**Four-wheel robot car kit for an Arduino controller**

**Who needs it**
- Schools, training centres and hobby shops. Learners of 14 and over build the car, then program it to avoid obstacles, follow an object, scan a room and obey an Android phone.

**Volume and cost**
- 1,000 kits a year, at no more than 70 euro each to us, cells included.
- We are a small workshop that cuts flat sheet and solders circuit boards. There is no money for moulds.

**What it must do**
- Carry 0.3 kg on a flat place of at least 70 x 60 mm.
- Drive at 0.5 m/s or more on a level floor, and climb a 10 degree ramp, both with that load.
- Turn round inside a 320 mm circle.
- Find obstacles up to 2 m away over 180 degrees ahead, and tell left from right close up.
- Show short messages on the car.

**Size and mass**
- At most 290 x 180 x 145 mm, to fit the storage trays.
- At most 0.9 kg with cells.
- At least 12 mm clear of the floor, for cables and door strips.

**Must fit**
- An Uno R3 controller: 68.6 x 53.4 mm, with its standard holes and headers. Its USB socket stays in reach.
- Three protected 18650 cells in series, 11.1 V, each 18.4 mm across and up to 68 mm long. Schools charge them in their own chargers.

**Use and abuse**
- Dry classrooms, on smooth floors and short carpet.
- Learners build it with hand tools and do no soldering.
- Cells come out without tools, with the car on its wheels.
- Cells put in the wrong way round must do no harm.
- It will run into walls at full speed and be held there under power. Neither may damage it.
- Learners must be able to see the drives and wiring at work.

**Design reasoning**

**1. What the wheels have to do**

I expect 0.77 kg with cells, so 1.07 kg loaded, or 10.5 N.

- Ramp: 10.5 N x sin 10° = 1.8 N. Shared by four 65 mm wheels, that is 1.8 / 4 x 0.0325 m = 0.015 N m each, plus a little rolling drag.
- Wall: the car stops and the motors may stall.
- Turning on the spot: the tyres scrub sideways, which is the hardest regular load (decision 2).

**2. Four driven wheels, none steered**

A steered front axle with 30° of lock and a 115 mm wheelbase takes the middle of the rear axle round a radius of 115 / tan 30° = 199 mm. That can't turn inside 320 mm. Running the two sides in opposite directions turns the car almost on the spot.

Driving only two of the four wheels saves two motors, but each then needs 0.029 N m on the ramp. The low-cost gear motors that suit the price are rated at 0.02 N m. So all four wheels are driven.

I take closed 48:1 TT motors: 200 rpm free at 6 V, 0.08 N m stalled. 200 / 60 x π x 0.065 m = 0.68 m/s. The 120:1 version would give 0.27 m/s and miss the speed target.

With a friction of 0.6 and the weight spread evenly, a turn on the spot needs about 0.6 x 2.6 N x 57.5 / 67.5 x 0.0325 m = 0.043 N m a wheel. That is twice the rated torque and half the stall torque, so turns must be short. The price also rules out encoders: the car won't hold a straight line by itself.

**3. Two decks, to keep the USB socket in reach**

The motors lie lengthwise with their cans facing each other. A single deck would put the controller between them, with its USB socket 6.5 mm from the cell holder: too close for a plug. The payload would still need a raised shelf over the cells.

So the lower deck takes motors and cells, and the upper deck takes controller, sensors and payload. The gap is 26 mm, which clears the motor plates by 1 mm. Each corner pillar is two stock brass standoffs, 14 and 12 mm long.

The lower deck is 261 mm long, and both decks are 103 mm wide at the waist, 3 mm inside the tyres. The lower one is 18 mm above the floor; the lowest parts under it are at 14.5 mm.

**4. Clear acrylic sheet, laser-cut**

A moulded chassis would need a tool. At, say, 7,000 euro it would add 7 euro to each of the first year's kits, a tenth of the cost aim, and there is no money for it. Flat parts need only a drawing.

Acrylic decks and lid weigh about 190 g. In 3 mm aluminium they would weigh 2.3 times that and take the car to about 1 kg. Thinner aluminium would pass on mass, but it hides the wiring and can short a bare pin.

**5. Motors held by plates that the car hangs on**

Two acrylic T plates rise through the lower deck and flank each gearbox, and two M3 x 30 screws clamp the stack. The deck rests on the plates' heads, so the screws don't carry the weight in tension. The outer plates sit in open notches at the deck's edge, so each motor comes in from the side with its screws in place. Cut-outs beside the inner plates let a spanner reach the lower nuts.

The wheel stops against the end of the motor shaft. Its rim then passes the screw heads with about 0.5 mm to spare.

**6. Cells that lift out**

The stock holder is 77 x 61 mm and lies between the rear gearboxes, whose inner faces are 62 mm apart. Above it the upper deck has a bay 64 mm wide, open to the tail, with room for a finger beside each outer cell.

A lid covers the bay and carries the payload. Slacken two thumb screws and it swings out over the tail on one of them. The USB plug passes above it. Nylon screws hold the holder, so no metal screw head lies under a cell.

With only one of the three cells turned round the total is still positive, so a transistor on the shield doesn't block it, and the other two could charge the turned cell. So a 1.5 mm guard stands before each plus contact, with a slot that only a cell's button fits. The contact's pip is 0.7 mm high and the button 1.2 mm. A turned cell's flat end stops 0.8 mm short of the pip and leaves the circuit open; a cell the right way round reaches it with 0.4 mm to spare. The slot is open above, so cells still drop in. Spare cells need the same raised button: with flat ones the car stays dead.

**7. One sensor that turns, two that don't**

An ultrasonic module sees a cone of about 30°, so covering 180° with fixed modules takes six. One HC-SR04 on a 9 g servo does it with ±90° of pan. The head weighs about 18 g. Even with the car on its side and all that weight 24 mm off the axis, it takes 0.004 N m of the servo's rated 0.05.

Two infrared modules at the nose tell left from right close up. A 0.96 inch display stands between them on its own plate.

The servo stands on a foam pad. Hanging it by its ears would be stronger, but takes a cut-out and two more screws. A hard knock can peel it off, so this choice stays open until the wall test. Display and infrared lamps stand 5 mm ahead of the upper deck, and would meet a wall first. So the lower deck has a tongue, 90 mm wide, that ends 1.7 mm ahead of them and covers the lamps at a slanting wall too. Soft rubber edge trim on it is the bumper, 4 mm thick in front. The trim grips only above and below and could slide off sideways, so it is a self-adhesive one. Even with the rubber squeezed flat, the wall stops at the tongue. The trim's underside is 16 mm up; when the front wheels meet a 10° ramp, the ramp has risen 13.7 mm below it.

The head stands 24 mm behind the tongue's end when it looks ahead, and at least 13 mm at any other angle, so a flat wall doesn't reach it.

**8. A shield that survives learners**

- The motors want 6 V and the cells give 11.1, so a 5 A step-down converter feeds motors and servo.
- Two stalled 6 ohm motors side by side take just under 2 A. Each side has a 3 A bridge. One 2.6 A resettable fuse guards the battery's line, but not a stalled motor.
- One transistor blocks a battery whose cells are all reversed; another switches the battery off.
- The battery's plug fits no other socket.
- The radio is an HC-05, which Android phones can use.

**Making**

- Decks, lid, motor plates, head plate and sensor plate: laser-cut from 3 mm acrylic. Tabs get 0.3 mm of play in their slots.
- Display plate: laser-cut from 5 mm acrylic, then drilled and tapped M2 in a jig.
- Cell guards: laser-cut from 1.5 mm acrylic. We glue them into the holder.
- Foam pads: cut from 2 mm double-sided tape on a steel-rule die. One size serves servo and infrared modules.
- Shield: two-layer FR4 board, 53.4 x 66 mm, soldered by us.
- Bought: motors, wheels with tyres, servo, controller, sensor modules, display, radio, cells, holder, bumper trim, standoffs and fasteners.
- Leads: we fit the plugs and solder the motor ends.

**Assembly**

1. Clamp the four motors to the lower deck and tie the leads to the rear ones.
2. Screw down the cell holder and the pillars; stand the display plate in its slot.
3. Screw the controller to the upper deck while both faces are in reach. Lay the deck on the pillars and fit the two front screws.
4. Fit the display and infrared modules, then the shield and radio.
5. Build the head on the bench, fit it to the servo and plug in its sensor. Only then stick the servo down, so that no tool pushes on its pad.
6. Push on the wheels, stick on the bumper, plug in the leads with slack for the head, and fit cells and lid.

For service, the ultrasonic module pulls out of its plate by hand and uncovers the screw that holds the head.

**Check against the brief**

- Size: met, 265 x 161 x 130 mm against 290 x 180 x 145.
- Mass: met by the sum of the parts, 0.77 kg against 0.9.
- Floor clearance: met, 14.5 mm against 12.
- Payload place: met, 70 x 75 mm on the lid against 70 x 60. The load should sit well forward, over the rear axle, because the cells already weigh on the tail.
- Speed: met by the motors' rating. Even at the ramp's torque they give 0.68 x (1 - 0.016 / 0.08) = 0.54 m/s against 0.5, and a level floor takes less.
- Ramp: met by calculation, 0.016 N m with drag against 0.02.
- Short carpet: to be tested. It adds drag, and scrub in a turn.
- Turning circle: not shown empty, and missed with the load. It is 289 mm over the bumper's corners if the car turns about its middle. The heavier tail draws that point back, and beyond about 16 mm the target is missed. The centre of mass lies about 12 mm back, and 25 mm or more with the load. Turning about it takes 312 mm empty and 337 mm loaded. The front must get at least 9 mm shorter, or weight must move forward; then the turn has to be tested.
- Sensing to 2 m, and left from right close up: to be tested. The 180° sweep is met.
- Messages and phone: met by the display and the radio.
- Controller and cells: met. The controller's holes are the standard ones; the cell beds are 18.8 mm across, and a 68 mm cell leaves 4.5 mm for its spring. Cells come out without tools.
- Hand tools, no soldering: met.
- Visible workings: met by the clear decks.
- Reversed cells: met by the sum in decision 6, as any turned cell leaves the circuit open. The guards still have to be tried in the holder with the cells as bought.
- Held against a wall: not met yet. The rear tyres carry most of the weight and may grip until their motors stall while the front ones spin. A side then draws about 1.4 A, too little for its 3 A bridge or the battery's fuse to act, so the motors can overheat. The shield needs a timer that cuts off a side drawing over about 1 A for too long; the time has to be found on stalled motors, and must still allow a turn on the spot, at about 1.2 A a side.
- Hitting a wall: to be tested. The tongue keeps the wall off display and lamps. If the rubber gives 2 mm, the car stops from full speed at 0.68² / (2 x 0.002) = 116 m/s² on average, which puts 2 N on the 18 g head. The peak may be twice that, and about 5 N peels the servo off its pad, so the margin is thin. It is gone if the rubber gives only 1.7 mm. Unless the test shows a clear margin, the servo must hang by its ears.
- Cost: not costed. Flat parts, stock modules and motors without encoders serve it, but the whole kit with cells has to be priced against 70 euro before release.

The model that follows still lacks the motor timer and the cure for the turning circle. No kit should go out until both are in and the cost is known, and until timer, cell guards, bumper and the other open points above are tested.

design.py (build123d, millimetres) builds the pieces and their assembly, and ends with product, the parts list, where each made piece names the folder of its shop programs. Its other words: bodies: what moves as one, the first standing still; joins: how the copies of a body hold; joints: a tree, each at 0 in the pose drawn; rolls: how it runs on the floor; cables: drawn only; order: each copy with the way it comes from, and how far; show: about six seconds of the product at work; along: threaded on before the wire is fixed; in_place: wound, tied or threaded where it sits; carries: the load of its use; yearly: how many are made in a year; spec: the ratings, loads, sizes and flows of such a product; drives: what moves each axis; tools: tool points with their payload. Part 1 of 2:

FILE: design.py
"""Four-wheel Arduino robot car: two acrylic decks, four TT gear motors and a panning ultrasonic head.
The nose points to -y, and +x is the car's left side."""

import copy
import math

from build123d import *


# ---- Layout
SHEET, PCB, PAD_T = 3, 1.6, 2  # acrylic, circuit boards, foam tape
TYRE_D, TYRE_W = 65, 26
WHEELBASE, TRACK = 115, 135
AXLE_Y, AXLE_Z = WHEELBASE / 2, TYRE_D / 2
LOWER_Z, DECK_GAP = 18, 26
LOWER_TOP = LOWER_Z + SHEET
UPPER_Z = LOWER_TOP + DECK_GAP
UPPER_TOP = UPPER_Z + SHEET
TAPPED_SHEET = 5  # the display plate, which has M2 threads
PAN_Y, PAN_RANGE = -95, 90
M2_BORE, M2_HOLE, M2_5_HOLE, M3_HOLE = 2.2, 2.4, 2.9, 3.4  # in bought parts; in cut plates
SLOT_PLAY = 0.3  # of a tab in its slot
CORNERS = {"front left": (1, -1, 0), "front right": (-1, -1, 30), "rear left": (1, 1, 22), "rear right": (-1, 1, 50)}  # side, end, spoke angle

# ---- TT gear motor 1:48; its shaft is 5.4 with flats of 3.7, and leaves on the wheel's side only
GEARBOX_X = 31  # inner face, from the car's middle: the cell holder lies between the rear two
GEARBOX_W, GEARBOX_T, GEARBOX_NOSE, GEARBOX_TAIL = 22.5, 18.8, 11.3, -26.3
NECK_D, NECK_T, NECK_END = 22, 17, -37
CAN_D, CAN_T, CAN_END, CAP_END = 20.2, 15.1, -47, -51.5
STRAP_W, STRAP_T, STRAP_START, STRAP_END, HOOK_X = 9, 0.8, -28, -53, -32
TAG_X, TAG_Y, TAG_H = -49.5, 6, 2.2
LUG_X, PEG_X, CASE_SCREWS = 14.3, -11, [(-24, 5.5), (-24, -5.5)]
SHAFT_D, SHAFT_FLAT, SHAFT_OUT = 5.4, 3.7, 9
BOLT_X, BOLT_PITCH = 20.5, 17.5
BOLT_Y = AXLE_Y - BOLT_X
TIE_X, TIE_W, TIE_T, TIE_BORE = -44.5, 2.5, 1, 20.7  # cable tie round the can

# ---- Motor plate
STEM_W, STEM_TOP, T_HEAD_W, T_HEAD_H = 12, 13.5, 17, 3.5
MOTOR_PLATE_X = (GEARBOX_X - SHEET, GEARBOX_X + GEARBOX_T)
NUT_RELIEF = (7, 14)  # in the lower deck: a spanner reaches each motor's lower nut from below

# ---- Decks
NOSE_Y, NOSE_R, NOSE_BLEND_X = 127, 200, 50
WAIST_X, SIDE_TAB_X, SIDE_TAB_W = 51.5, 76, 35
BUMPER_Y, TIP_X, TIP_Y = 94, 75, 98
BUMPER_SLOT_W, BUMPER_SLOT_L, BUMPER_SLOT_Y = 4, 64, 115
WING_SLOT = ((38.5, 113.5), (62, 101.5))
TONGUE_W, TONGUE_Y, TONGUE_R = 90, 134, 2  # the lower deck's: it ends ahead of the display and the infrared lamps
TRIM_WEB, TRIM_LEG, TRIM_GRIP = 4, 2, 5  # the bumper, rubber edge trim on the tongue
PORT_D, PORT_Y = 21, 97
WINDOW_X, WINDOW_LONG, WINDOW_SHORT = 22.3, (7.5, 21), (15, 7)
LADDER, LADDER_X, LADDER_PITCH = (5, 9), 17, 8
NOSE_LADDER, TAIL_LADDER = (-94, 3), (92.5, 4)  # y, slots a side
WIRE_SLOT, WIRE_SLOT_X = (5.5, 15), 48.5  # a two-way plug passes
MIDDLE_SLOT, MIDDLE_SLOT_X = (4.5, 9), 21.7
CORNER_PILLAR = (51, 100)
SPARE_PILLAR = (59, 0)  # the side tabs have holes for a fifth and sixth pillar, which this car does without
QUARTER_HOLES = [CORNER_PILLAR, (54, 115), (62.5, 108.5), (70, 5), (11, AXLE_Y), (7.3, 122.5)]
SIDE_HOLES = [SPARE_PILLAR, (45.5, -85), (45.5, -91), (45.5, -12), (33.5, -AXLE_Y)]
TAIL_HOLES = [(5, 37.5), (33.5, AXLE_Y), (5, 83), (42.5, 84)]  # in the lower deck only
CENTRE_HOLES = [-76, -AXLE_Y, -3, 4.5, 26.5, 33, AXLE_Y]
PILLARS = [(sx * CORNER_PILLAR[0], sy * CORNER_PILLAR[1]) for sx in (1, -1) for sy in (-1, 1)]
PILLAR_AF, PILLAR_L, PILLAR_THREAD, WASHER_T = 5, 14, 6, 0.5  # each pillar is two standoffs, one screwed into the other
EXTENSION_L = DECK_GAP - PILLAR_L

# ---- Wheel for TT motors, 65 x 26, sold with its tyre on. The rim; z points out of the car
RIM_D, RIM_W, BED_D, LIP_T, RIM_WALL = 52, 25, 48.6, 1.4, 1.5
LEDGE_R, WEB_Z, SPOKE_H, DRAFT = 20.5, 6.5, 4.8, 2
SPOKES, SPOKE_TIP_W, VALLEY_R, VALLEY_FILLET = 5, 4.8, 10.5, 7
POCKET_R, POCKET_DEPTH = 19.5, SPOKE_H - RIM_WALL
DISH_R, HUB_CAP_R, ROOT_R = 7.8, 4, 0.6
LIP_GROOVE_R, LIP_GROOVE = 24.9, (0.5, 0.3)
HUB_R, SOCKET_DEPTH, SOCKET_PLAY, SOCKET_SHOULDER = (4.2, 4.6), 8, 0.03, 0.5
CRUSH_RIB, CRUSH_R = 0.12, 0.4  # one on each flat of the socket; they alone grip the shaft
RIB_T, RIB_REACH, RIB_FOOT = (1, 1.25), 15, -4
HUB_END = GEARBOX_X + GEARBOX_T + SHAFT_OUT - SOCKET_DEPTH - TRACK / 2
BED_HALF = RIM_W / 2 - LIP_T - 0.3  # the lips' inner faces lean by 0.3

# ---- Tyre
TREAD_DEPTH, TREAD_BLOCKS, CROWN_DROP, SHOULDER_Z, SIDEWALL_R, TYRE_WALL = 0.8, 20, 1.4, 11, 27.6, 1.8
BEAD_STRETCH = 1.2  # the beads are moulded 2.5% smaller than the rim, and grip it
CHEVRON_Z, CHEVRON_L, CHEVRON_LEAN, CHEVRON_DROP = (0.7, 5.6), 6.6, -3.2, 0.3
SHOULDER_BLOCK_Z, SHOULDER_BLOCK_L, SHOULDER_R = (6.9, 11.5), 6.8, 12

# ---- Micro servo, 9 g; its spline is 4.8 with 21 teeth
SERVO_L, SERVO_W, SERVO_H, SERVO_AXIS = 22.8, 12.2, 24, 6.1
EAR_L, EAR_T, EAR_Z, EAR_PITCH = 32.3, 2.5, 17.2, 27.8
COLLAR_D, COLLAR_H, GEAR_COVER_D, GUSSET = 11.6, 4.5, 5.6, (1.3, 1, 2)
SPLINE_D, SPLINE_TEETH, SPLINE_H, SERVO_LEAD_Z = 4.8, 21, 3.2, 4
HORN_REACH, HORN_T, HORN_H, HORN_HUB_D, HORN_SCREW_X = 17, 1.8, 4, 7.2, 12
SERVO_MID = SERVO_AXIS - SERVO_L / 2
SERVO_Z = UPPER_TOP + PAD_T
SPLINE_TOP = SERVO_H + COLLAR_H + SPLINE_H
HORN_WEB = 1.3
HEAD_Z = SERVO_Z + SPLINE_TOP + HORN_WEB
PAD_L, PAD_W, PAD_R = 22, 12, 1

# ---- Head
HEAD_PLATE_L, HEAD_PLATE_W, HEAD_PLATE_Y, HORN_ACCESS_D = 41, 17, -3.8, 4.6
UPRIGHT_Y = -6.5  # the sensor plate's back, from the pan axis
NECK_Y = UPRIGHT_Y - SHEET / 2
FACE_W, FACE_H, FACE_R, NECK_W, NECK_FLARE, EYE_Z, HEAD_TAB_W = 48, 24, 2.5, 21, 2.5, 30, 5
CRYSTAL_WINDOW = [(9, 0), (5.5, 9.2), (-5.5, 9.2), (-9, 0), (-5.5, -9.2), (5.5, -9.2)]
T_SLOT_DEPTH, NUT_SLOT, NUT_Z = 10.5, (4.1, 1.8), 3
SONAR_L, SONAR_W, EYE_D, EYE_H, EYE_PITCH = 45, 20, 16, 12, 26  # HC-SR04
EYE_GRIP = 0.15  # two flats in each eye; the plate's open frame springs by this much, and presses on each can with 8 N
CHIN_R = 2.5  # where the sprung frame meets the neck's flare
SONAR_HOLES, SONAR_GAP, SONAR_PINS_Y, SONAR_PINS_OUT = (41, 16.5), 4, -8, 3.9
SONAR_Y = PAN_Y + UPRIGHT_Y + SONAR_GAP
SONAR_Z = HEAD_Z + SHEET + EYE_Z

# ---- Display, 0.96 inch OLED, and its plate
OLED_SIDE, OLED_PCB, OLED_HOLES, OLED_Z, OLED_GAP, OLED_PINS_Y = 28, 1.2, 23.5, 40.75, 12, 12.5
GLASS_W, GLASS_H, GLASS_T, GLASS_LEDGE = 26.7, 19.2, 1.5, 4.2
DISPLAY_TAB_W, STANDOFF_AF, STANDOFF_STUD, STANDOFF_THREAD = 6, 4, 4, 6
DISPLAY_PLATE_Y = TAPPED_SHEET / 2 - BUMPER_SLOT_Y  # its back; a knock on the display goes into the decks behind the bumper slots
OLED_Y = DISPLAY_PLATE_Y - TAPPED_SHEET - OLED_GAP

# ---- Infrared modules
IR_X, IR_Y, IR_W, IR_L = 36, -105.5, 14, 32
IR_LED_X, IR_LED_Z, IR_LED_GAP, IR_PINS_Z = 3.6, 2.6, 2, 6.1

# ---- Connectors: JST XH at 2.5, JST VH at 3.96, pin headers at 2.54; the modules' headers under XH plugs are drawn at 2.5
XH_PITCH, INCH_PITCH, PIN, STRIP_H, PIN_OUT, SOCKET_H, DUPONT_H = 2.5, 2.54, 0.64, 2.5, 6, 8.5, 14
XH_W, XH_H, XH_FLOOR, XH_PLUG_T, XH_PLUG_H, XH_OFFSET = 5.75, 7, 2.05, 4.1, 7.75, 0.5
XH_SIDE_BACK = 2.2
VH_PITCH, VH_POST, VH_W, VH_FLOOR, VH_PLUG_H = 3.96, 1.14, 7.86, 3.2, 13.3  # the battery's plug fits no other socket
KEYED_WAYS = (-2, 0, 1, 2)  # of the ultrasonic lead's five: the header lacks the second pin, and the plug is blanked there
CONTACT_GRIP = 0.04  # a contact grips its pin
CONTACT = PIN - CONTACT_GRIP

# ---- Arduino Uno R3, to its standard outline, holes and headers
UNO_L, UNO_W, UNO_LIFT, HEADER_X = 68.6, 53.4, 3, 24.13
UNO_HOLES = [(-HEADER_X, 20.3), (HEADER_X, 19.1), (-19.1, -31.7), (8.9, -31.7)]
UNO_HEADERS = [(-HEADER_X, -2.54, 8), (-HEADER_X, -22.86, 6), (HEADER_X, -20.32, 8), (HEADER_X, 4.06, 10)]  # x, y, pins
UNO_Z = UPPER_TOP + UNO_LIFT

# ---- Shield and radio
SHIELD_L, SHIELD_R, HEADER_DRILL = 66, 1.5, 1
SHIELD_Z = UNO_Z + PCB + SOCKET_H + STRIP_H
SHIELD_TOP = SHIELD_Z + PCB
RADIO_W, RADIO_H, SLEEVE_Z, SLEEVE_T = 16.5, 37, (4, 31), 0.15  # HC-05

# ---- Stock holder for three 18650 cells, on the lower deck
HOLDER_L, HOLDER_W, HOLDER_H, HOLDER_WALL, HOLDER_SIDE, HOLDER_Y = 77, 61, 20, 1.5, 1.1, 85.5
HOLDER_SCREWS, HOLDER_BORE, SUNK_HEAD = [(-18, -20), (18, 20)], 3.2, 5.6
HOLDER_HOLES = [(-y, HOLDER_Y + x) for x, y in HOLDER_SCREWS]
HOLDER_LEAD = (HOLDER_W / 2 - 4, HOLDER_Y - HOLDER_L / 2, LOWER_TOP + 2.5)
CELL_D, CELL_L, CELL_PITCH, CONTACT_T, CONTACT_PIP = 18.4, 68, 20, 0.4, 0.7  # each cell's protection circuit adds 3 to its 65
BED_BORE, CATCH_X, CATCH_L, CATCH_Z, CATCH_GAP = 18.8, 15, 8, 4.2, 17.6  # the tongues that clip the cells into their beds
CELLS = [(-CELL_PITCH, -1), (0, 1), (CELL_PITCH, -1)]  # y, the way its plus pole points
CELL_Z = HOLDER_WALL + CELL_D / 2
GUARD_W, GUARD_H, GUARD_T, GUARD_SLOT = 14, 15.7, 1.5, 8  # before each plus contact: thicker than its pip, thinner than pip and button together

# ---- Bay in the upper deck, through which the cells are lifted out for the charger, and its lid
BAY_W, BAY_Y, BAY_R, FINGER_D = 64, HOLDER_Y - HOLDER_L / 2, 3, 22
LEAD_NOTCH_X, LEAD_NOTCH_Y, LEAD_NOTCH_W = -4, 42.5, 5
LID_W, LID_Y, LID_EARS_W, LID_EARS_Y = 90, 44.5, 116, 95
THUMB_D, THUMB_H, THUMB_L, THUMB_KNURLS = 12, 2.5, 10, 34

# ---- Standard fasteners
PAN_HEADS = {2: (4, 1.6), 3: (5.6, 2.4)}
NUTS = {2: (4, 1.6), 2.5: (5, 2), 3: (5.5, 2.4)}
LOCK_NUT_H = {2: 2.2, 2.5: 2.75, 3: 4}

STANDING = (Align.CENTER, Align.CENTER, Align.MIN)
CUT = Mode.SUBTRACT


def row(count, pitch, y=0):
    return [((k - (count - 1) / 2) * pitch, y) for k in range(count)]


# The shield's leaded parts: x, y, angle, pins
SHIELD_PARTS = {
    "J1": (-4, 27, 180, row(2, VH_PITCH), 1.7),  # battery
    "J2": (18.5, 1, 90, row(2, XH_PITCH), 1),  # left motors
    "J3": (-18.5, 1, -90, row(2, XH_PITCH), 1),  # right motors
    "J4": (16, -25, 0, row(3, XH_PITCH), 0.95),  # left infrared module
    "J5": (-16, -25, 0, row(3, XH_PITCH), 0.95),  # right infrared module
    "J6": (15, -17.5, 0, row(4, XH_PITCH), 0.95),  # display
    "J7": (-16, -17.5, 0, row(3, XH_PITCH), 0.95),  # servo
    "J8": (8.5, 12, 0, row(5, INCH_PITCH), 1),  # ultrasonic module
    "J9": (8, -1, 90, row(6, INCH_PITCH), 1),  # radio
    "U2": (19, 17.5, 90, row(3, INCH_PITCH), 1.1),  # the controller's regulator
    "SW1": (-11.7, 27.2, 90, row(3, INCH_PITCH), 0.8),  # power switch
    "SW2": (0, -26, 0, row(2, 12.5, -2.5) + row(2, 12.5, 2.5), 1.3),  # push button
    "BZ1": (-18.5, 16, 0, row(2, 7.6), 1),  # buzzer
    "D1": (22.5, 28, 90, row(2, INCH_PITCH), 0.9),  # power lamp
    "R1": (18.5, -11.3, 0, row(2, 3.4), 0.8),  # light sensors
    "R2": (-18.5, -11.3, 0, row(2, 3.4), 0.8),
    "C1": (8.5, 19.8, 180, row(2, 2.5), 0.8),  # reservoirs
    "C8": (-11.7, -9.5, 180, row(2, 2.5), 0.8),
    "C2": (18.5, -6, 0, row(2, 2.5), 0.8),  # motor suppressors
    "C3": (-18.5, -6, 0, row(2, 2.5), 0.8),
}


def brick(size, *spots, mode=Mode.ADD):
    """A box that stands on each spot."""
    with Locations(*spots):
        Box(*size, align=STANDING, mode=mode)


def post(d, h, *spots, mode=Mode.ADD):
    """A cylinder that stands on each spot."""
    with Locations(*spots):
        Cylinder(d / 2, h, align=STANDING, mode=mode)


def at_height(points, z):
    return [(x, y, z) for x, y in points]


def both_sides(points):
    return [(side * x, y) for x, y in points for side in (1, -1)]


def quartered(points):
    return both_sides([(x, end * y) for x, y in points for end in (1, -1)])


def corners_at(sketch, *points):
    return [sketch.vertices().sort_by_distance((x, y, 0))[0] for x, y in points]


def flatted(d, across):
    """A circle with two flats: the section of the motor's can and shaft, and the sensor plate's eyes."""
    with BuildSketch() as section:
        Circle(d / 2)
        Rectangle(across, d + 1, mode=Mode.INTERSECT)
    return section.sketch


# ======== Laser-cut acrylic

def deck_outline():
    blend = math.asin(NOSE_BLEND_X / NOSE_R)
    blend_point = (NOSE_BLEND_X, NOSE_Y - NOSE_R * (1 - math.cos(blend)))
    corners = [(SIDE_TAB_X, SIDE_TAB_W / 2), (WAIST_X, SIDE_TAB_W / 2), (WAIST_X, BUMPER_Y), (TIP_X, BUMPER_Y), (TIP_X, TIP_Y)]
    with BuildSketch() as deck:
        with BuildLine():
            Polyline((0, NOSE_Y), (0, 0), (SIDE_TAB_X, 0), *corners)
            RadiusArc((0, NOSE_Y), blend_point, NOSE_R)
            TangentArc(blend_point, corners[-1], tangent=(math.cos(blend), -math.sin(blend)))
        make_face()
        fillet(corners_at(deck, *corners), 1)
        mirror(about=Plane.YZ)
        mirror(about=Plane.XZ)
    return deck.sketch


def ladder(y, count):
    return both_sides([(LADDER_X + k * LADDER_PITCH, y) for k in range(count)])


def lower_outline():
    """The lower deck's tongue meets a wall before the display and the infrared lamps do."""
    with BuildSketch() as deck:
        add(deck_outline())
        with Locations((0, -TONGUE_Y / 2)):
            Rectangle(TONGUE_W, TONGUE_Y)
        fillet(corners_at(deck, *both_sides([(TONGUE_W / 2, -TONGUE_Y), (TONGUE_W / 2, -NOSE_Y)])), TONGUE_R)
    return deck.sketch


def deck_sketch(outline):
    """A deck's outline with the pattern that both decks share."""
    with BuildSketch() as deck:
        add(outline)
        for ends in zip(*(quartered([end]) for end in WING_SLOT)):
            SlotArc(Edge.make_line(*ends), BUMPER_SLOT_W, mode=CUT)
        with Locations(*both_sides([(WINDOW_X, -AXLE_Y)])):  # windows for speed discs; here the infrared leads use them
            Rectangle(*WINDOW_LONG, mode=CUT)
            Rectangle(*WINDOW_SHORT, mode=CUT)
        with Locations(*quartered([(x + SHEET / 2, BOLT_Y) for x in MOTOR_PLATE_X])):  # slots and edge notches for the motor plates
            Rectangle(SHEET + SLOT_PLAY, STEM_W + SLOT_PLAY, mode=CUT)
        with Locations((0, -BUMPER_SLOT_Y)):
            SlotOverall(BUMPER_SLOT_L, BUMPER_SLOT_W, mode=CUT)
            with Locations(*row(2, OLED_HOLES)):  # seats for the display plate's tabs
                Rectangle(DISPLAY_TAB_W + SLOT_PLAY, TAPPED_SHEET + SLOT_PLAY, mode=CUT)
        with Locations(*ladder(*NOSE_LADDER)):
            Rectangle(*LADDER, mode=CUT)
        with Locations(*both_sides([(WIRE_SLOT_X, 0)])):
            Rectangle(*WIRE_SLOT, mode=CUT)
        with Locations(*both_sides([(MIDDLE_SLOT_X, 0)])):
            Rectangle(*MIDDLE_SLOT, mode=CUT)
        with Locations(*quartered(QUARTER_HOLES), *both_sides(SIDE_HOLES), *[(0, y) for y in CENTRE_HOLES]):
            Circle(M3_HOLE / 2, mode=CUT)
    return deck.sketch


def make_lower_deck():
    with BuildPart() as deck:
        with BuildSketch():
            add(deck_sketch(lower_outline()))
            with Locations((0, PORT_Y), (0, -PORT_Y)):
                Circle(PORT_D / 2, mode=CUT)
            with Locations((0, BUMPER_SLOT_Y)):
                SlotOverall(BUMPER_SLOT_L, BUMPER_SLOT_W, mode=CUT)
            with Locations(*ladder(*TAIL_LADDER)):
                Rectangle(*LADDER, mode=CUT)
            with Locations(*both_sides(TAIL_HOLES), *HOLDER_HOLES):
                Circle(M3_HOLE / 2, mode=CUT)
            with Locations(*quartered([(MOTOR_PLATE_X[0] - NUT_RELIEF[0] / 2, BOLT_Y)])):
                Rectangle(*NUT_RELIEF, mode=CUT)
        extrude(amount=SHEET)
    return deck.part


def make_upper_deck():
    with BuildPart() as deck:
        with BuildSketch():
            add(deck_sketch(deck_outline()))
            with Locations(*UNO_HOLES):
                Circle(M2_5_HOLE / 2, mode=CUT)
            with Locations((0, NOSE_Y)):  # the bay is open to the tail
                RectangleRounded(BAY_W, 2 * (NOSE_Y - BAY_Y), BAY_R, mode=CUT)
            with Locations(*row(2, HOLDER_W, HOLDER_Y)):  # a finger gets beside each outer cell
                Circle(FINGER_D / 2, mode=CUT)
            with Locations((LEAD_NOTCH_X, BAY_Y)):  # the battery's lead is laid in from the bay
                SlotCenterToCenter(2 * (BAY_Y - LEAD_NOTCH_Y), LEAD_NOTCH_W, rotation=90, mode=CUT)
        extrude(amount=SHEET)
    return deck.part


def make_cell_lid():
    """Covers the cells and carries the payload. With both thumb screws slackened it swings out over the tail on the left one"""
    with BuildPart() as lid:
        with BuildSketch() as outline:
            with Locations((0, NOSE_Y)):
                Rectangle(LID_W, 2 * (NOSE_Y - LID_Y))
            for pivot in both_sides([CORNER_PILLAR]):  # its sides swing past the other screw
                with Locations(pivot):
                    Circle(2 * CORNER_PILLAR[0] - M3_HOLE / 2, mode=Mode.INTERSECT)
            with Locations((0, NOSE_Y)):
                RectangleRounded(LID_EARS_W, 2 * (NOSE_Y - LID_EARS_Y), 2)
            add(deck_outline(), mode=Mode.INTERSECT)
            fillet(corners_at(outline, *row(2, LID_EARS_W, NOSE_Y - 10), *row(2, BAY_W, LID_Y)), 2)
            with Locations(CORNER_PILLAR):
                Circle(M3_HOLE / 2, mode=CUT)
            SlotArc(Edge.make_circle(2 * CORNER_PILLAR[0], Plane((*CORNER_PILLAR, 0)), 180, 185), M3_HOLE, mode=CUT)
        extrude(amount=SHEET)
    return lid.part


def make_motor_plate():
    """A T that comes up through the lower deck; the car hangs on its head. The origin is at axle height."""
    shoulder = LOWER_Z - AXLE_Z
    with BuildPart() as plate:
        with BuildSketch() as outline:
            with Locations((0, (STEM_TOP + shoulder) / 2)):
                Rectangle(STEM_W, STEM_TOP - shoulder)
            with Locations((0, shoulder - T_HEAD_H / 2)):
                Rectangle(T_HEAD_W, T_HEAD_H)
            levels = outline.vertices().group_by(Axis.Y)
            fillet(levels[0] + levels[-1], 2)
            with GridLocations(0, BOLT_PITCH, 1, 2):
                Circle(M3_HOLE / 2, mode=CUT)
        extrude(amount=SHEET)
    return plate.part


def make_display_plate():
    """Trapped between the decks in their bumper slots; its two long tabs rise through the upper deck and take the display's top standoffs."""
    height, tab_top = DECK_GAP - SLOT_PLAY, OLED_Z + (OLED_HOLES + DISPLAY_TAB_W) / 2 - LOWER_TOP
    with BuildPart() as plate:
        with BuildSketch():
            with Locations((0, height / 2)):
                Rectangle(OLED_HOLES, height)
            with Locations(*row(2, OLED_HOLES, (tab_top - SHEET) / 2)):
                RectangleRounded(DISPLAY_TAB_W, tab_top + SHEET, 1)
            with Locations((0, OLED_Z - LOWER_TOP)), GridLocations(OLED_HOLES, OLED_HOLES, 2, 2):  # tapped M2
                Circle(1, mode=CUT)
        extrude(amount=TAPPED_SHEET)
    return plate.part


def make_head_plate():
    """Lies on the servo's horn; the origin is on the pan axis."""
    with BuildPart() as plate:
        with BuildSketch():
            with Locations((0, HEAD_PLATE_Y)):
                RectangleRounded(HEAD_PLATE_L, HEAD_PLATE_W, 2)
            with Locations(*row(2, NECK_W - HEAD_TAB_W, NECK_Y)):
                Rectangle(HEAD_TAB_W + SLOT_PLAY, SHEET + SLOT_PLAY, mode=CUT)
            with Locations((0, NECK_Y), *row(2, 2 * HORN_SCREW_X)):
                Circle(M2_HOLE / 2, mode=CUT)
            Circle(HORN_ACCESS_D / 2, mode=CUT)
        extrude(amount=SHEET)
    return plate.part


def make_sensor_plate():
    """Stands in the head plate on two tabs; the origin is on the edge between them. The ultrasonic module is pushed into its eyes from behind."""
    chin, neck = EYE_Z - FACE_H / 2, NECK_W / 2
    with BuildPart() as plate:
        with BuildSketch() as outline:
            with Locations((0, EYE_Z)):
                RectangleRounded(FACE_W, FACE_H, FACE_R)
            Polygon((-neck, 0), (neck, 0), (neck, chin - NECK_FLARE), (neck + NECK_FLARE, chin), (-neck - NECK_FLARE, chin), (-neck, chin - NECK_FLARE), align=None)
            fillet(corners_at(outline, *both_sides([(neck + NECK_FLARE, chin)])), CHIN_R)
            with Locations(*row(2, NECK_W - HEAD_TAB_W, (SLOT_PLAY - SHEET) / 2)):
                Rectangle(HEAD_TAB_W, SHEET - SLOT_PLAY)
            with Locations((0, EYE_Z)):
                Polygon(*CRYSTAL_WINDOW, align=None, mode=CUT)
                with Locations(*row(2, EYE_PITCH)):
                    add(flatted(EYE_D + SLOT_PLAY, EYE_D - EYE_GRIP), rotation=90, mode=CUT)
                with GridLocations(*SONAR_HOLES, 2, 2):
                    Circle(M2_HOLE / 2, mode=CUT)
            with Locations((0, T_SLOT_DEPTH / 2)):  # T slot for an M2 screw and its nut
                Rectangle(M2_BORE, T_SLOT_DEPTH, mode=CUT)
            with Locations((0, NUT_Z + NUT_SLOT[1] / 2)):
                Rectangle(*NUT_SLOT, mode=CUT)
        extrude(amount=SHEET)
    return plate.part


def make_cell_guard():
    """Stands on the holder's floor before a plus contact. Only a cell's button fits the slot, which is open above so that the cell drops in."""
    with BuildPart() as guard:
        with BuildSketch():
            with Locations((0, GUARD_H / 2)):
                Rectangle(GUARD_W, GUARD_H)
            with Locations((0, GUARD_H)):
                SlotCenterToCenter(2 * (GUARD_H - CELL_D / 2), GUARD_SLOT, rotation=90, mode=CUT)
        extrude(amount=GUARD_T)
    return guard.part


def make_foam_pad():
    with BuildPart() as pad:
        with BuildSketch():
            RectangleRounded(PAD_L, PAD_W, PAD_R)
        extrude(amount=PAD_T)
    return pad.part


# ======== Bought: wheel

def make_rim():
    lip, bed, half, top = RIM_D / 2, BED_D / 2, RIM_W / 2, WEB_Z + SPOKE_H
    wall, floor, root = bed - RIM_WALL, WEB_Z + RIM_WALL, bed - RIM_WALL / 2
    star = []
    for k in range(SPOKES):
        turn = 360 * k / SPOKES
        star += [Vector(root, side * SPOKE_TIP_W / 2).rotate(Axis.Z, turn) for side in (-1, 1)]
        star.append(Vector(VALLEY_R, 0).rotate(Axis.Z, turn + 180 / SPOKES))
    with BuildPart() as rim:
        with BuildSketch(Plane.XY.offset(WEB_Z)) as spokes:
            Polygon(*star, align=None)
            fillet(spokes.vertices().sort_by_distance((0, 0, 0))[:SPOKES], VALLEY_FILLET)
        extrude(amount=SPOKE_H, taper=DRAFT)
        with BuildSketch(Plane.XZ):  # the spokes' tips slope down to the ledge
            Polygon((LEDGE_R, top), (wall - 1, floor - 0.2), (lip, floor - 0.2), (lip, top), align=None)
        revolve(axis=Axis.Z, mode=CUT)
        with BuildSketch(Plane.XY.offset(WEB_Z)):  # cored out from behind
            add(spokes.sketch_local)
            offset(amount=-RIM_WALL)
            Circle(POCKET_R, mode=Mode.INTERSECT)
            Circle(DISH_R + 1, mode=CUT)
        extrude(amount=POCKET_DEPTH, taper=DRAFT, mode=CUT)
        for k in range(SPOKES):  # ribs from the hub to the spokes
            for z, reach, thick in ((RIB_FOOT, HUB_R[1], RIB_T[0]), (WEB_Z + POCKET_DEPTH, RIB_REACH, RIB_T[1])):
                with BuildSketch(Plane.XY.offset(z).rotated((0, 0, 360 * k / SPOKES))):
                    with Locations(((reach + HUB_CAP_R - 0.5) / 2, 0)):
                        Rectangle(reach - HUB_CAP_R + 0.5, thick)
            loft()
        with Locations((0, 0, HUB_END)):
            Cone(*HUB_R, WEB_Z - HUB_END, align=STANDING)
        with BuildSketch(Plane.XZ) as dish:  # round the hub's cap
            Polygon((HUB_CAP_R, floor), (DISH_R - 0.8, floor), (DISH_R, top), (HUB_CAP_R - 0.7, top), (HUB_CAP_R - 0.15, top - 0.5), align=None)
            fillet(dish.vertices().group_by(Axis.Y)[0], ROOT_R)
        revolve(axis=Axis.Z, mode=CUT)
        with BuildSketch(Plane.XZ) as barrel:  # with two lips and the ledge
            Polygon((lip, half - 0.4), (lip - 0.4, half), (bed - 0.2, half), (wall + 0.3, half - 1.2), (wall, floor), (LEDGE_R + 0.1, floor), (LEDGE_R, WEB_Z),
                    (wall - 0.2, WEB_Z), (wall + 0.15, 0.5 - half), (wall + 0.6, -half), (lip - 0.4, -half), (lip, 0.4 - half),
                    (lip, LIP_T - half), (bed, -BED_HALF), (bed, BED_HALF), (lip, half - LIP_T), align=None)
            fillet(corners_at(barrel, (wall, floor), (wall - 0.2, WEB_Z), (bed, -BED_HALF), (bed, BED_HALF)), ROOT_R)
        revolve(axis=Axis.Z)
        with BuildSketch(Plane.XZ), Locations((LIP_GROOVE_R, half - LIP_GROOVE[1] / 2)):  # the ring in the outer lip
            Rectangle(*LIP_GROOVE)
        revolve(axis=Axis.Z, mode=CUT)
        with BuildSketch(Plane.XY.offset(HUB_END)):  # socket for the TT motor's flatted shaft, a push fit
            add(flatted(SHAFT_D + SOCKET_PLAY, SHAFT_FLAT + SOCKET_PLAY))
        extrude(amount=SOCKET_DEPTH, mode=CUT)
        chamfer(rim.faces().sort_by(Axis.Z)[0].inner_wires()[0].edges(), 0.4)
        with BuildSketch(Plane.XY.offset(HUB_END + SOCKET_DEPTH)):
            add(flatted(SHAFT_D - SOCKET_SHOULDER, SHAFT_FLAT - SOCKET_SHOULDER))
        extrude(amount=top - RIM_WALL - HUB_END - SOCKET_DEPTH, taper=0.6, mode=CUT)
        ribs = row(2, SHAFT_FLAT + 2 * (CRUSH_R - CRUSH_RIB))
        post(2 * CRUSH_R, SOCKET_DEPTH - 2, *at_height(ribs, HUB_END + 2))
        with Locations(*at_height(ribs, HUB_END + 1)):  # their lead-in
            Cone(CRUSH_R / 2, CRUSH_R, 1, align=STANDING)
    return rim.part


def make_tyre():
    """A hollow carcass with two beads, and four rows of tread blocks."""
    lip, bed, half, crown = (RIM_D - BEAD_STRETCH) / 2, (BED_D - BEAD_STRETCH) / 2, TYRE_W / 2, TYRE_D / 2 - TREAD_DEPTH
    shoulder, inside, seat = crown - CROWN_DROP, crown - TYRE_WALL, RIM_W / 2 - LIP_T
    with BuildPart() as band:  # the skin that the blocks are cut from; it reaches into the carcass
        with BuildSketch(Plane.XZ):
            with BuildLine():
                z, knee = SHOULDER_BLOCK_Z[1] + 0.2, (TYRE_D / 2 - CHEVRON_DROP, CHEVRON_Z[1] + 0.6)
                for side in (1, -1):
                    edge = (shoulder + TREAD_DEPTH - 0.3, side * z)
                    Line((TYRE_D / 2, 0), (knee[0], side * knee[1]))
                    RadiusArc((knee[0], side * knee[1]), edge, -side * SHOULDER_R)
                    Polyline(edge, (shoulder - 1, side * z), (shoulder - 1, side * (z - 2)), (inside + 0.8, 0))
            make_face()
        revolve(axis=Axis.Z, revolution_arc=180)
    with BuildPart() as blocks:
        for side in (1, -1):  # the two middle rows pair up into chevrons
            with BuildSketch(Plane.XZ):
                near, far = (side * z for z in CHEVRON_Z)
                lean = [(-CHEVRON_LEAN - CHEVRON_L / 2, near), (CHEVRON_L / 2 - CHEVRON_LEAN, near), (CHEVRON_L / 2, far), (-CHEVRON_L / 2, far)]
                Polygon(*lean[::side], align=None)
                with Locations((0, side * sum(SHOULDER_BLOCK_Z) / 2)):
                    Rectangle(SHOULDER_BLOCK_L, SHOULDER_BLOCK_Z[1] - SHOULDER_BLOCK_Z[0])
            extrude(amount=-TYRE_D)
        add(band.part, mode=Mode.INTERSECT)
    with BuildPart() as tyre:
        with BuildSketch(Plane.XZ):
            with BuildLine():
                lining = (inside - CROWN_DROP + 0.1, SHOULDER_Z - 1.4)
                ThreePointArc((shoulder, -SHOULDER_Z), (crown, 0), (shoulder, SHOULDER_Z))
                ThreePointArc((lining[0], -lining[1]), (inside, 0), lining)
                for side in (1, -1):
                    RadiusArc((shoulder, side * SHOULDER_Z), (SIDEWALL_R, side * half), -side * 3)
                    Polyline(*[(r, side * z) for r, z in ((SIDEWALL_R, half), (lip, half - 0.4), (lip, seat), (bed, BED_HALF), (bed, BED_HALF - TYRE_WALL),
                                                          (lip - 0.4, seat - TYRE_WALL - 0.1), (SIDEWALL_R - 0.6, seat - 0.8), lining)])
            make_face()
        revolve(axis=Axis.Z)
        add([copy.deepcopy(blocks.part).rotate(Axis.Z, 360 * k / TREAD_BLOCKS) for k in range(TREAD_BLOCKS)])
    return tyre.part


# ======== Bought: bumper

def make_bumper():
    """Edge trim, cut to the straight part of the tongue's edge. That edge lies on y = 0, and the deck's underside on z = 0."""
    length = TONGUE_W - 2 * TONGUE_R
    with BuildPart() as bumper:
        brick((length, TRIM_WEB + TRIM_GRIP, SHEET + 2 * TRIM_LEG), (0, (TRIM_GRIP - TRIM_WEB) / 2, -TRIM_LEG))
        brick((length, TRIM_GRIP, SHEET), (0, TRIM_GRIP / 2, 0), mode=CUT)
    return bumper.part


# ======== The shield

def header_pins():
    return [(x, y + along) for x, y, count in UNO_HEADERS for along, _ in row(count, INCH_PITCH)]


def make_shield():
    with BuildPart() as board:
        with BuildSketch():
            RectangleRounded(UNO_W, SHIELD_L, SHIELD_R)
            with Locations(*header_pins()):
                Circle(HEADER_DRILL / 2, mode=CUT)
            for x, y, angle, pins, drill in SHIELD_PARTS.values():
                with Locations(Location((x, y), angle)), Locations(*pins):
                    Circle(drill / 2, mode=CUT)
        extrude(amount=PCB)
    return board.part


# ======== Bought: gear motor, closed as sold. Its inner side lies on z = 0, the shaft is z, the can lies at -x.

def across_motor(x):
    return Plane((x, 0, GEARBOX_T / 2), x_dir=(0, 0, 1), z_dir=(-1, 0, 0))


def make_gearbox():
    length, middle = GEARBOX_NOSE - GEARBOX_TAIL, (GEARBOX_NOSE + GEARBOX_TAIL) / 2
    with BuildPart() as box:
        brick((length, GEARBOX_W, GEARBOX_T), (middle, 0, 0))
        fillet(box.edges().filter_by(Axis.Z).group_by(Axis.X)[-1], 5)
        chamfer(box.faces().sort_by(Axis.Z)[-1].edges() + box.faces().sort_by(Axis.Z)[0].edges(), 0.4)
        with BuildSketch(across_motor(GEARBOX_TAIL)):
            add(flatted(NECK_D, NECK_T))
        extrude(amount=GEARBOX_TAIL - NECK_END)
        brick((3, 4, NECK_T + 3), (HOOK_X, 0, (GEARBOX_T - NECK_T - 3) / 2))  # hooks for the strap
        brick((6, 5.4, 3), (LUG_X - 3, 0, GEARBOX_T / 2 - 1.5))
        post(5.4, 3, (LUG_X, 0, GEARBOX_T / 2 - 1.5))
        post(4, 2, (PEG_X, 0, GEARBOX_T))
        post(3, GEARBOX_T, (LUG_X, 0, 0), (-BOLT_X, BOLT_PITCH / 2, 0), (-BOLT_X, -BOLT_PITCH / 2, 0), mode=CUT)
        post(3.6, 1.5, *at_height(CASE_SCREWS, GEARBOX_T - 1.5), mode=CUT)
        post(SHAFT_D + 0.1, GEARBOX_T, (0, 0, 0), mode=CUT)
    return box.part


def make_motor_can():
    """The steel can, with the two solder tags and the heads of the gearbox's screws."""
    with BuildPart() as can:
        with BuildSketch(across_motor(NECK_END)):
            add(flatted(CAN_D, CAN_T))
        extrude(amount=NECK_END - CAN_END)
        brick((2.2, 0.4, TAG_H), *[(TAG_X, y, (GEARBOX_T + CAN_T) / 2) for y in (TAG_Y, -TAG_Y)])
        post(3.4, 1.2, *at_height(CASE_SCREWS, GEARBOX_T - 1.5))
    return can.part


def make_brush_cap():
    with BuildPart() as cap:
        with BuildSketch(across_motor(CAN_END)):
            add(flatted(CAN_D, CAN_T))
        extrude(amount=CAN_END - CAP_END)
        with BuildSketch(across_motor(CAP_END)):
            Circle(4.5)
        extrude(amount=CAP_END - STRAP_END - STRAP_T)
    return cap.part


def make_motor_strap():
    length, middle = STRAP_START - STRAP_END, (STRAP_START + STRAP_END) / 2
    with BuildPart() as strap:
        brick((length, STRAP_W, NECK_T + 2 * STRAP_T), (middle, 0, (GEARBOX_T - NECK_T) / 2 - STRAP_T))
        brick((length, STRAP_W, NECK_T), (middle + STRAP_T, 0, (GEARBOX_T - NECK_T) / 2), mode=CUT)
        brick((3.2, 4.2, GEARBOX_T), (HOOK_X, 0, 0), mode=CUT)
    return strap.part


def make_motor_shaft():
    with BuildPart() as shaft:
        with BuildSketch():
            add(flatted(SHAFT_D, SHAFT_FLAT))
        extrude(amount=GEARBOX_T + SHAFT_OUT)
        chamfer(shaft.edges().group_by(Axis.Z)[-1], 0.1)
        post(SHAFT_D, GEARBOX_T, (0, 0, 0))
        post(1.8, 7, (0, 0, GEARBOX_T + SHAFT_OUT - 7), mode=CUT)
    return shaft.part


def make_cable_tie():
    """Drawn tight round can and strap; it keeps a pull on the lead off the solder tags."""
    across = NECK_T + 2 * STRAP_T
    with BuildPart() as tie:
        with BuildSketch(across_motor(TIE_X)):
            add(flatted(TIE_BORE + 2 * TIE_T, across + 2 * TIE_T))
            add(flatted(TIE_BORE, across), mode=CUT)
        extrude(amount=TIE_W / 2, both=True)
        brick((4.4, 4.4, 3.6), (TIE_X, 0, (GEARBOX_T - across) / 2 - 3.6))
    return tie.part


# ======== Bought: servo. It stands on z = 0, and its output is z.

def spline():
    points = [Vector(SPLINE_D / 2 - 0.25 * (k % 2), 0).rotate(Axis.Z, 180 * k / SPLINE_TEETH) for k in range(2 * SPLINE_TEETH)]
    with BuildSketch() as teeth:
        Polygon(*points, align=None)
    return teeth.sketch


def make_servo_case():
    with BuildPart() as case:
        brick((SERVO_L, SERVO_W, SERVO_H), (SERVO_MID, 0, 0))
        fillet(case.edges().filter_by(Axis.Z), 0.6)
        for z in (SERVO_LEAD_Z + 1, EAR_Z - 1):  # seams of floor and lid
            with BuildSketch(Plane.XY.offset(z)), Locations((SERVO_MID, 0)):
                Rectangle(SERVO_L + 1, SERVO_W + 1)
                Rectangle(SERVO_L - 0.5, SERVO_W - 0.5, mode=CUT)
            extrude(amount=0.25, mode=CUT)
        with BuildSketch(Plane.XY.offset(EAR_Z)), Locations((SERVO_MID, 0)):
            RectangleRounded(EAR_L, SERVO_W, 1)
            with Locations(*row(2, EAR_PITCH)):
                Circle(1, mode=CUT)
            with Locations(*row(2, EAR_L - 1.5)):
                Rectangle(2, 1.1, mode=CUT)
        extrude(amount=EAR_T)
        for side in (1, -1):  # a gusset on each ear
            with BuildSketch(Plane.XZ), Locations((SERVO_MID + side * SERVO_L / 2, EAR_Z + EAR_T)):
                Polygon(*[(0, 0), (side * GUSSET[0], 0), (0, GUSSET[2])][::side], align=None)
            extrude(amount=GUSSET[1] / 2, both=True)
        post(COLLAR_D, COLLAR_H, (0, 0, SERVO_H))
        post(GEAR_COVER_D, COLLAR_H, (-6.6, 0, SERVO_H))
        chamfer(case.faces().sort_by(Axis.Z)[-1].edges(), 0.3)
        post(SPLINE_D + 0.1, COLLAR_H, (0, 0, SERVO_H), mode=CUT)
        post(2, 0.4, (-12.5, 0, SERVO_H - 0.4), mode=CUT)  # dimple in the lid
    return case.part


def make_servo_output():
    with BuildPart() as output:
        post(SPLINE_D, COLLAR_H, (0, 0, SERVO_H))
        with BuildSketch(Plane.XY.offset(SERVO_H + COLLAR_H)):
            add(spline())
        extrude(amount=SPLINE_H)
        post(2, 6, (0, 0, SPLINE_TOP - 6), mode=CUT)
    return output.part


def make_servo_horn():
    """Its top lies on z = 0."""
    with BuildPart() as horn:
        post(HORN_HUB_D, HORN_H, (0, 0, -HORN_H))
        with BuildSketch():
            tip = HORN_REACH - 2.2
            Polygon((-tip, -2.2), (0, -3), (tip, -2.2), (tip, 2.2), (0, 3), (-tip, 2.2), align=None)
            with Locations(*row(2, 2 * tip)):
                Circle(2.2)
            with Locations(*row(2, 2 * HORN_SCREW_X)):
                Circle(M2_BORE / 2, mode=CUT)
            with Locations(*both_sides([(6, 0), (8.5, 0), (15, 0)])):
                Circle(0.5, mode=CUT)
        extrude(amount=-HORN_T)
        with BuildSketch(Plane.XY.offset(-HORN_H)):
            add(spline())
        extrude(amount=HORN_H - HORN_WEB, mode=CUT)
        post(M2_BORE, HORN_H, (0, 0, -HORN_H), mode=CUT)
    return horn.part


# ======== Bought: connectors

def xh_pocket(pins, z, height, mode):
    """The section of a JST XH plug, with the two ribs that key it."""
    brick(((pins - 1) * XH_PITCH + 3.2, XH_PLUG_T, height), (0, -XH_OFFSET, z), mode=mode)
    brick((0.8, 0.9, height), *at_height(row(2, (pins - 1) * XH_PITCH, -XH_OFFSET - XH_PLUG_T / 2 - 0.4), z), mode=mode)


def make_xh_plug(pins):
    with BuildPart() as plug:
        xh_pocket(pins, 0, XH_PLUG_H, Mode.ADD)
        brick(((pins - 1) * XH_PITCH + 4.8, XH_PLUG_T, 0.9), (0, -XH_OFFSET, XH_PLUG_H - 0.9))
        brick((CONTACT, CONTACT, PIN_OUT), *at_height(row(pins, XH_PITCH), 0), mode=CUT)
        brick((1.8, 2.2, 0.8), *at_height(row(pins, XH_PITCH), XH_PLUG_H - 0.8), mode=CUT)
    return plug.part


def xh_shroud(pins):
    with BuildPart() as shroud:
        brick(((pins - 1) * XH_PITCH + 4.9, XH_W, XH_H), (0, -XH_OFFSET, 0))
        xh_pocket(pins, XH_FLOOR, XH_H, CUT)
        brick((PIN, PIN, XH_H - 0.5), *at_height(row(pins, XH_PITCH), 0))
    return shroud.part


def make_xh_socket(pins):
    with BuildPart() as socket:
        add(xh_shroud(pins))
        brick((PIN, PIN, 3), *at_height(row(pins, XH_PITCH), -3))
    return socket.part


SIDE_ENTRY = Plane((0, -XH_SIDE_BACK, XH_W / 2 - XH_OFFSET), x_dir=(-1, 0, 0), z_dir=(0, -1, 0)).location


def make_xh_side_socket(pins):
    with BuildPart() as socket:
        with Locations(SIDE_ENTRY):
            add(xh_shroud(pins))
        brick((PIN, PIN, SIDE_ENTRY.position.Z + 3), *at_height(row(pins, XH_PITCH), -3))
        brick((PIN, XH_SIDE_BACK + PIN, PIN), *at_height(row(pins, XH_PITCH, -XH_SIDE_BACK / 2), SIDE_ENTRY.position.Z - PIN / 2))
    return socket.part


def pin_strip(pins, pitch, tail):
    brick((pins * pitch, STRIP_H, STRIP_H), (0, 0, 0))
    brick((PIN, PIN, tail + STRIP_H + PIN_OUT), *at_height(row(pins, pitch), -tail))


def make_pin_header():
    with BuildPart() as header:
        brick((5 * INCH_PITCH, STRIP_H, STRIP_H), (0, 0, 0))
        brick((PIN, PIN, 3 + STRIP_H + PIN_OUT), *[(way * INCH_PITCH, 0, -3) for way in KEYED_WAYS])
    return header.part


def make_jumper_plug(ways):
    """A crimp housing with a contact in each of these ways, counted from its middle."""
    spots = [(way * INCH_PITCH, 0) for way in ways]
    with BuildPart() as plug:
        brick(((ways[-1] - ways[0] + 1) * INCH_PITCH, INCH_PITCH, DUPONT_H), (0, 0, 0))
        brick((CONTACT, CONTACT, PIN_OUT + 1), *at_height(spots, 0), mode=CUT)
        brick((1.8, 1.8, 0.8), *at_height(spots, DUPONT_H - 0.8), mode=CUT)
    return plug.part


def make_vh_socket():
    with BuildPart() as socket:
        brick((VH_W, 6.8, VH_FLOOR), (0, -1.4, 0))
        brick((5.5, 1.7, 9.4), (0, 2.85, 0))  # the wall that keys the plug and takes its latch
        brick((VH_POST, VH_POST, 14.6), *at_height(row(2, VH_PITCH), -3.7))
    return socket.part


def make_vh_plug():
    with BuildPart() as plug:
        brick((VH_W, 6.6, VH_PLUG_H), (0, -1.4, 0))
        brick((4, 1.2, 9), (0, 4.5, 4))
        brick((4, 2.2, 2), (0, 2.9, 8))
        brick((VH_POST - CONTACT_GRIP, VH_POST - CONTACT_GRIP, 8.5), *at_height(row(2, VH_PITCH), 0), mode=CUT)
        brick((2.8, 3.4, 0.8), *at_height(row(2, VH_PITCH), VH_PLUG_H - 0.8), mode=CUT)
    return plug.part


def make_radio_socket(pins=6):
    with BuildPart() as socket:
        brick((pins * INCH_PITCH, INCH_PITCH, SOCKET_H), (0, 0, 0))
        brick((PIN, PIN, 3), *at_height(row(pins, INCH_PITCH), -3))
        brick((CONTACT, CONTACT, PIN_OUT + 0.5), *at_height(row(pins, INCH_PITCH), SOCKET_H - PIN_OUT - 0.5), mode=CUT)
    return socket.part


def make_stacking_strips():
    """They hang under the shield, whose underside is z = 0."""
    with BuildPart() as strips:
        for x, y, count in UNO_HEADERS:
            brick((INCH_PITCH, count * INCH_PITCH, STRIP_H), (x, y, -STRIP_H))
        brick((PIN, PIN, STRIP_H), *at_height(header_pins(), -STRIP_H), mode=CUT)
    return strips.part


def make_stacking_pins():
    with BuildPart() as pins:
        brick((PIN, PIN, PIN_OUT + STRIP_H + 3), *at_height(header_pins(), -STRIP_H - PIN_OUT))
    return pins.part


def make_stacking_solder():
    with BuildPart() as joints:
        with Locations(*at_height(header_pins(), PCB)):
            Cone(0.85, 0.5, 1, align=STANDING)
        brick((PIN, PIN, 1), *at_height(header_pins(), PCB), mode=CUT)
    return joints.part


def make_push_button():
    with BuildPart() as button:
        brick((12, 12, 3.8), (0, 0, 0))
        post(1.2, 0.5, *at_height(quartered([(4.5, 4.5)]), 3.8))
        post(7, 3.5, (0, 0, 3.8))
        post(9.5, 5, (0, 0, 7.3))
        fillet(button.edges().sort_by(Axis.Z)[-1], 0.8)
        brick((0.6, 1, 5), *at_height(SHIELD_PARTS["SW2"][3], -3))
    return button.part


# ======== Bought: boards

def make_uno_board():
    x, y = UNO_W / 2, UNO_L / 2
    with BuildPart() as board:
        with BuildSketch():
            Polygon((-x, y), (-x, 2.5 - y), (2.5 - x, 2.5 - y), (5 - x, -y), (11.2, -y), (13.7, 2.5 - y), (x - 1.5, 2.5 - y), (x, 4 - y), (x, y), align=None)
            with Locations(*UNO_HOLES):
                Circle(1.6, mode=CUT)
        extrude(amount=PCB)
    return board.part


def make_uno_sockets():
    """The four headers, the processor, the barrel jack and the other black parts; they stand on z = 0."""
    with BuildPart() as parts:
        for x, y, count in UNO_HEADERS:
            brick((INCH_PITCH, count * INCH_PITCH, SOCKET_H), (x, y, 0))
        brick((CONTACT, CONTACT, PIN_OUT + 0.5), *at_height(header_pins(), SOCKET_H - PIN_OUT - 0.5), mode=CUT)
        brick((10, 35.5, 3.5), (-10.2, -11, 0))
        brick((7, 35, 3.5), (-10.2, -11, 3.5))
        brick((9, 13.2, 10.8), (-19, 29.5, 0))
        post(6.3, 10, Location((-19, 26.1, 6.5), (-90, 0, 0)), mode=CUT)
        brick((7.6, 5, STRIP_H), (1.3, -30.5, 0))
        brick((5, 5, 1), (8, 14, 0))
        brick((6.5, 3.5, 1.7), (-9, 27, 0))
    return parts.part


def make_uno_metal():
    """USB socket, crystal, capacitors, reset key and programming pins."""
    with BuildPart() as parts:
        brick((12, 16, 10.8), (11.4, 32.5, 0))
        brick((8.5, 9, 7.8), (11.4, 36, 1.5), mode=CUT)
        brick((5.5, 8, 3.2), (11.4, 35.5, 3.8))
        with BuildSketch(), Locations((0, 15.5)):
            SlotOverall(11, 4.5, rotation=90)
        extrude(amount=3.5)
        post(6.3, 5.5, (-18.5, 7, 0), (-17.5, 14, 0))
        brick((6, 6, 2.5), (22.5, 28, 0))
        post(3, 1, (22.5, 28, 2.5))
        brick((PIN, PIN, PIN_OUT), *[(1.3 + x, -30.5 + y, STRIP_H) for x, _ in row(3, INCH_PITCH) for y, _ in row(2, INCH_PITCH)])
    return parts.part


def make_radio_board():
    """It stands over its socket, whose top is z = 0."""
    with BuildPart() as board:
        brick((RADIO_W, PCB, RADIO_H), (0, -(STRIP_H + PCB) / 2, 0.2))
    return board.part


def make_radio_module():
    with BuildPart() as module:
        brick((13, 0.8, 27), (0, 0.4 - STRIP_H / 2, 9.5))
        brick((6, 1, 6), (0, 1.3 - STRIP_H / 2, 22))
        brick((8, 1, 6), (0, 1.3 - STRIP_H / 2, 13))
    return module.part


def make_radio_sleeve():
    """Milky shrink tube round the radio."""
    thick, middle = PCB + 1.8, (1.8 - PCB - STRIP_H) / 2
    with BuildPart() as sleeve:
        brick((RADIO_W + 2 * SLEEVE_T, thick + 2 * SLEEVE_T, SLEEVE_Z[1] - SLEEVE_Z[0]), (0, middle, SLEEVE_Z[0]))
        brick((RADIO_W, thick, RADIO_H), (0, middle, 0), mode=CUT)
    return sleeve.part


def make_radio_pins():
    with BuildPart() as header:
        with Locations(Rot(180, 0, 0)), Locations((0, 0, -STRIP_H)):
            pin_strip(6, INCH_PITCH, 1.5)
    return header.part


def make_sonar_board():
    """Its front lies on z = 0."""
    with BuildPart() as board:
        brick((SONAR_L, SONAR_W, PCB), (0, 0, -PCB))
        with GridLocations(*SONAR_HOLES, 2, 2):
            post(M2_BORE, PCB, (0, 0, -PCB), mode=CUT)
    return board.part


def make_sonar_cans():
    with BuildPart() as cans:
        post(EYE_D, EYE_H, *at_height(row(2, EYE_PITCH), 0))
        fillet(cans.edges().group_by(Axis.Z)[-1], 0.6)
        post(EYE_D - 3, 1, *at_height(row(2, EYE_PITCH), EYE_H - 1), mode=CUT)
        with BuildSketch(), Locations((0, 7)):  # crystal
            SlotOverall(10, 3.6)
        extrude(amount=2.8)
        with BuildSketch(), GridLocations(*SONAR_HOLES, 2, 2):  # tinned rings round the corner holes
            Circle(1.6)
            Circle(M2_BORE / 2, mode=CUT)
        extrude(amount=0.1)
    return cans.part


def make_sonar_mesh():
    with BuildPart() as mesh:
        post(EYE_D - 3, 0.6, *at_height(row(2, EYE_PITCH), EYE_H - 1))
    return mesh.part


SONAR_HEADER = Location((0, SONAR_PINS_Y - 1.3, -PCB - SONAR_PINS_OUT), (90, 0, 0))


def make_sonar_chips():
    """The chips on the back, and the angled header, whose pins point down."""
    spots = row(4, INCH_PITCH, SONAR_PINS_Y)
    with BuildPart() as chips:
        brick((4, 8.7, 1.5), *at_height(row(3, 14, 1), -PCB - 1.5))
        brick((4 * INCH_PITCH, STRIP_H, STRIP_H), (0, SONAR_PINS_Y, -PCB - STRIP_H))
        brick((PIN, PIN, SONAR_PINS_OUT + PIN / 2), *at_height(spots, -PCB - SONAR_PINS_OUT - PIN / 2))
        with Locations(SONAR_HEADER):
            brick((PIN, PIN, PIN_OUT + 1.3), *at_height(row(4, INCH_PITCH), -1.3))
    return chips.part

def make_display_board():
    """Its back lies on z = 0."""
    with BuildPart() as board:
        with BuildSketch():
            RectangleRounded(OLED_SIDE, OLED_SIDE, 0.5)
            with Locations((0, -OLED_SIDE / 2)):
                Rectangle(13, 4, mode=CUT)
            with GridLocations(OLED_HOLES, OLED_HOLES, 2, 2):
                Circle(M2_BORE / 2, mode=CUT)
        extrude(amount=OLED_PCB)
    return board.part


def make_display_glass():
    with BuildPart() as glass:
        brick((GLASS_W - 2.5, GLASS_H - GLASS_LEDGE - 1.5, 0.3), (0, (GLASS_LEDGE - 1.5) / 2, OLED_PCB + GLASS_T - 0.3))
    return glass.part


DISPLAY_HEADER = Location((0, OLED_PINS_Y, 0), (180, 0, 0))


def make_display_panel():
    """The panel's dark carrier, its ribbon, and the header on the back."""
    with BuildPart() as panel:
        brick((GLASS_W, GLASS_H, GLASS_T - 0.3), (0, 0, OLED_PCB))
        brick((10, 3, 0.6), (0, -GLASS_H / 2 - 1.5, OLED_PCB))
        brick((10, 0.5, OLED_PCB), (0, -OLED_SIDE / 2 + 1.7, 0))
        with Locations(DISPLAY_HEADER):
            pin_strip(4, XH_PITCH, 0)
    return panel.part


def make_display_solder():
    with BuildPart() as joints:
        with Locations(*at_height(row(4, XH_PITCH, OLED_PINS_Y), OLED_PCB)):
            Cone(0.9, 0.35, 1.4, align=STANDING)
    return joints.part


def make_ir_board():
    with BuildPart() as board:
        brick((IR_W, IR_L, PCB), (0, 0, 0))
        post(3, PCB, (0, 8.5, 0), mode=CUT)
    return board.part


def ir_lamp(x):
    with Locations(Location((x, -IR_L / 2 - IR_LED_GAP, IR_LED_Z), (90, 0, 0))):
        post(5.8, 1, (0, 0, 0))
        post(5, 6.1, (0, 0, 0))
        with Locations((0, 0, 6.1)):
            Sphere(2.5)


def make_ir_emitter():
    with BuildPart() as lamp:
        ir_lamp(IR_LED_X)
    return lamp.part


def make_ir_receiver():
    """The dark receiver, the comparator and the header's strip."""
    with BuildPart() as parts:
        ir_lamp(-IR_LED_X)
        brick((4, 5, 1.6), (3.6, -1, PCB))
        brick((3 * XH_PITCH, STRIP_H, STRIP_H), (0, IR_L / 2 - 1.5, PCB))
    return parts.part


def make_ir_trimmer():
    with BuildPart() as trimmer:
        brick((7, 7, 5), (-3.3, -2, PCB))
        post(3.4, 0.3, (-3.3, -2, PCB + 4.7), mode=CUT)
        for size in ((2.8, 0.6, 1), (0.6, 2.8, 1)):
            brick(size, (-3.3, -2, PCB + 4), mode=CUT)
    return trimmer.part


def make_ir_pins():
    """Header pins, the lamps' legs, the comparator's legs and the small parts."""
    rear, foot = IR_L / 2 - 1.5, PCB + STRIP_H
    with BuildPart() as pins:
        brick((PIN, PIN, IR_PINS_Z - foot), *at_height(row(3, XH_PITCH, rear), foot))
        brick((PIN, 7.5 + PIN, PIN), *at_height(row(3, XH_PITCH, rear + 3.75), IR_PINS_Z - PIN / 2))
        brick((0.5, 2 * IR_LED_GAP, 0.5), *at_height(both_sides([(IR_LED_X + x, -IR_L / 2) for x, _ in row(2, INCH_PITCH)]), PCB))
        brick((1, 0.4, 0.9), *[(3.6 + x, y - 1, PCB) for x, _ in row(2, 5) for y, _ in row(4, 1.27)])
        brick((1.2, 2, 0.7), *at_height(row(5, 2.5, -9) + row(2, 9, 8.5) + row(2, 9, 5), PCB))
    return pins.part


IR_HEADER = Location((0, IR_L / 2 + 0.3, IR_PINS_Z), (-90, 0, 0))
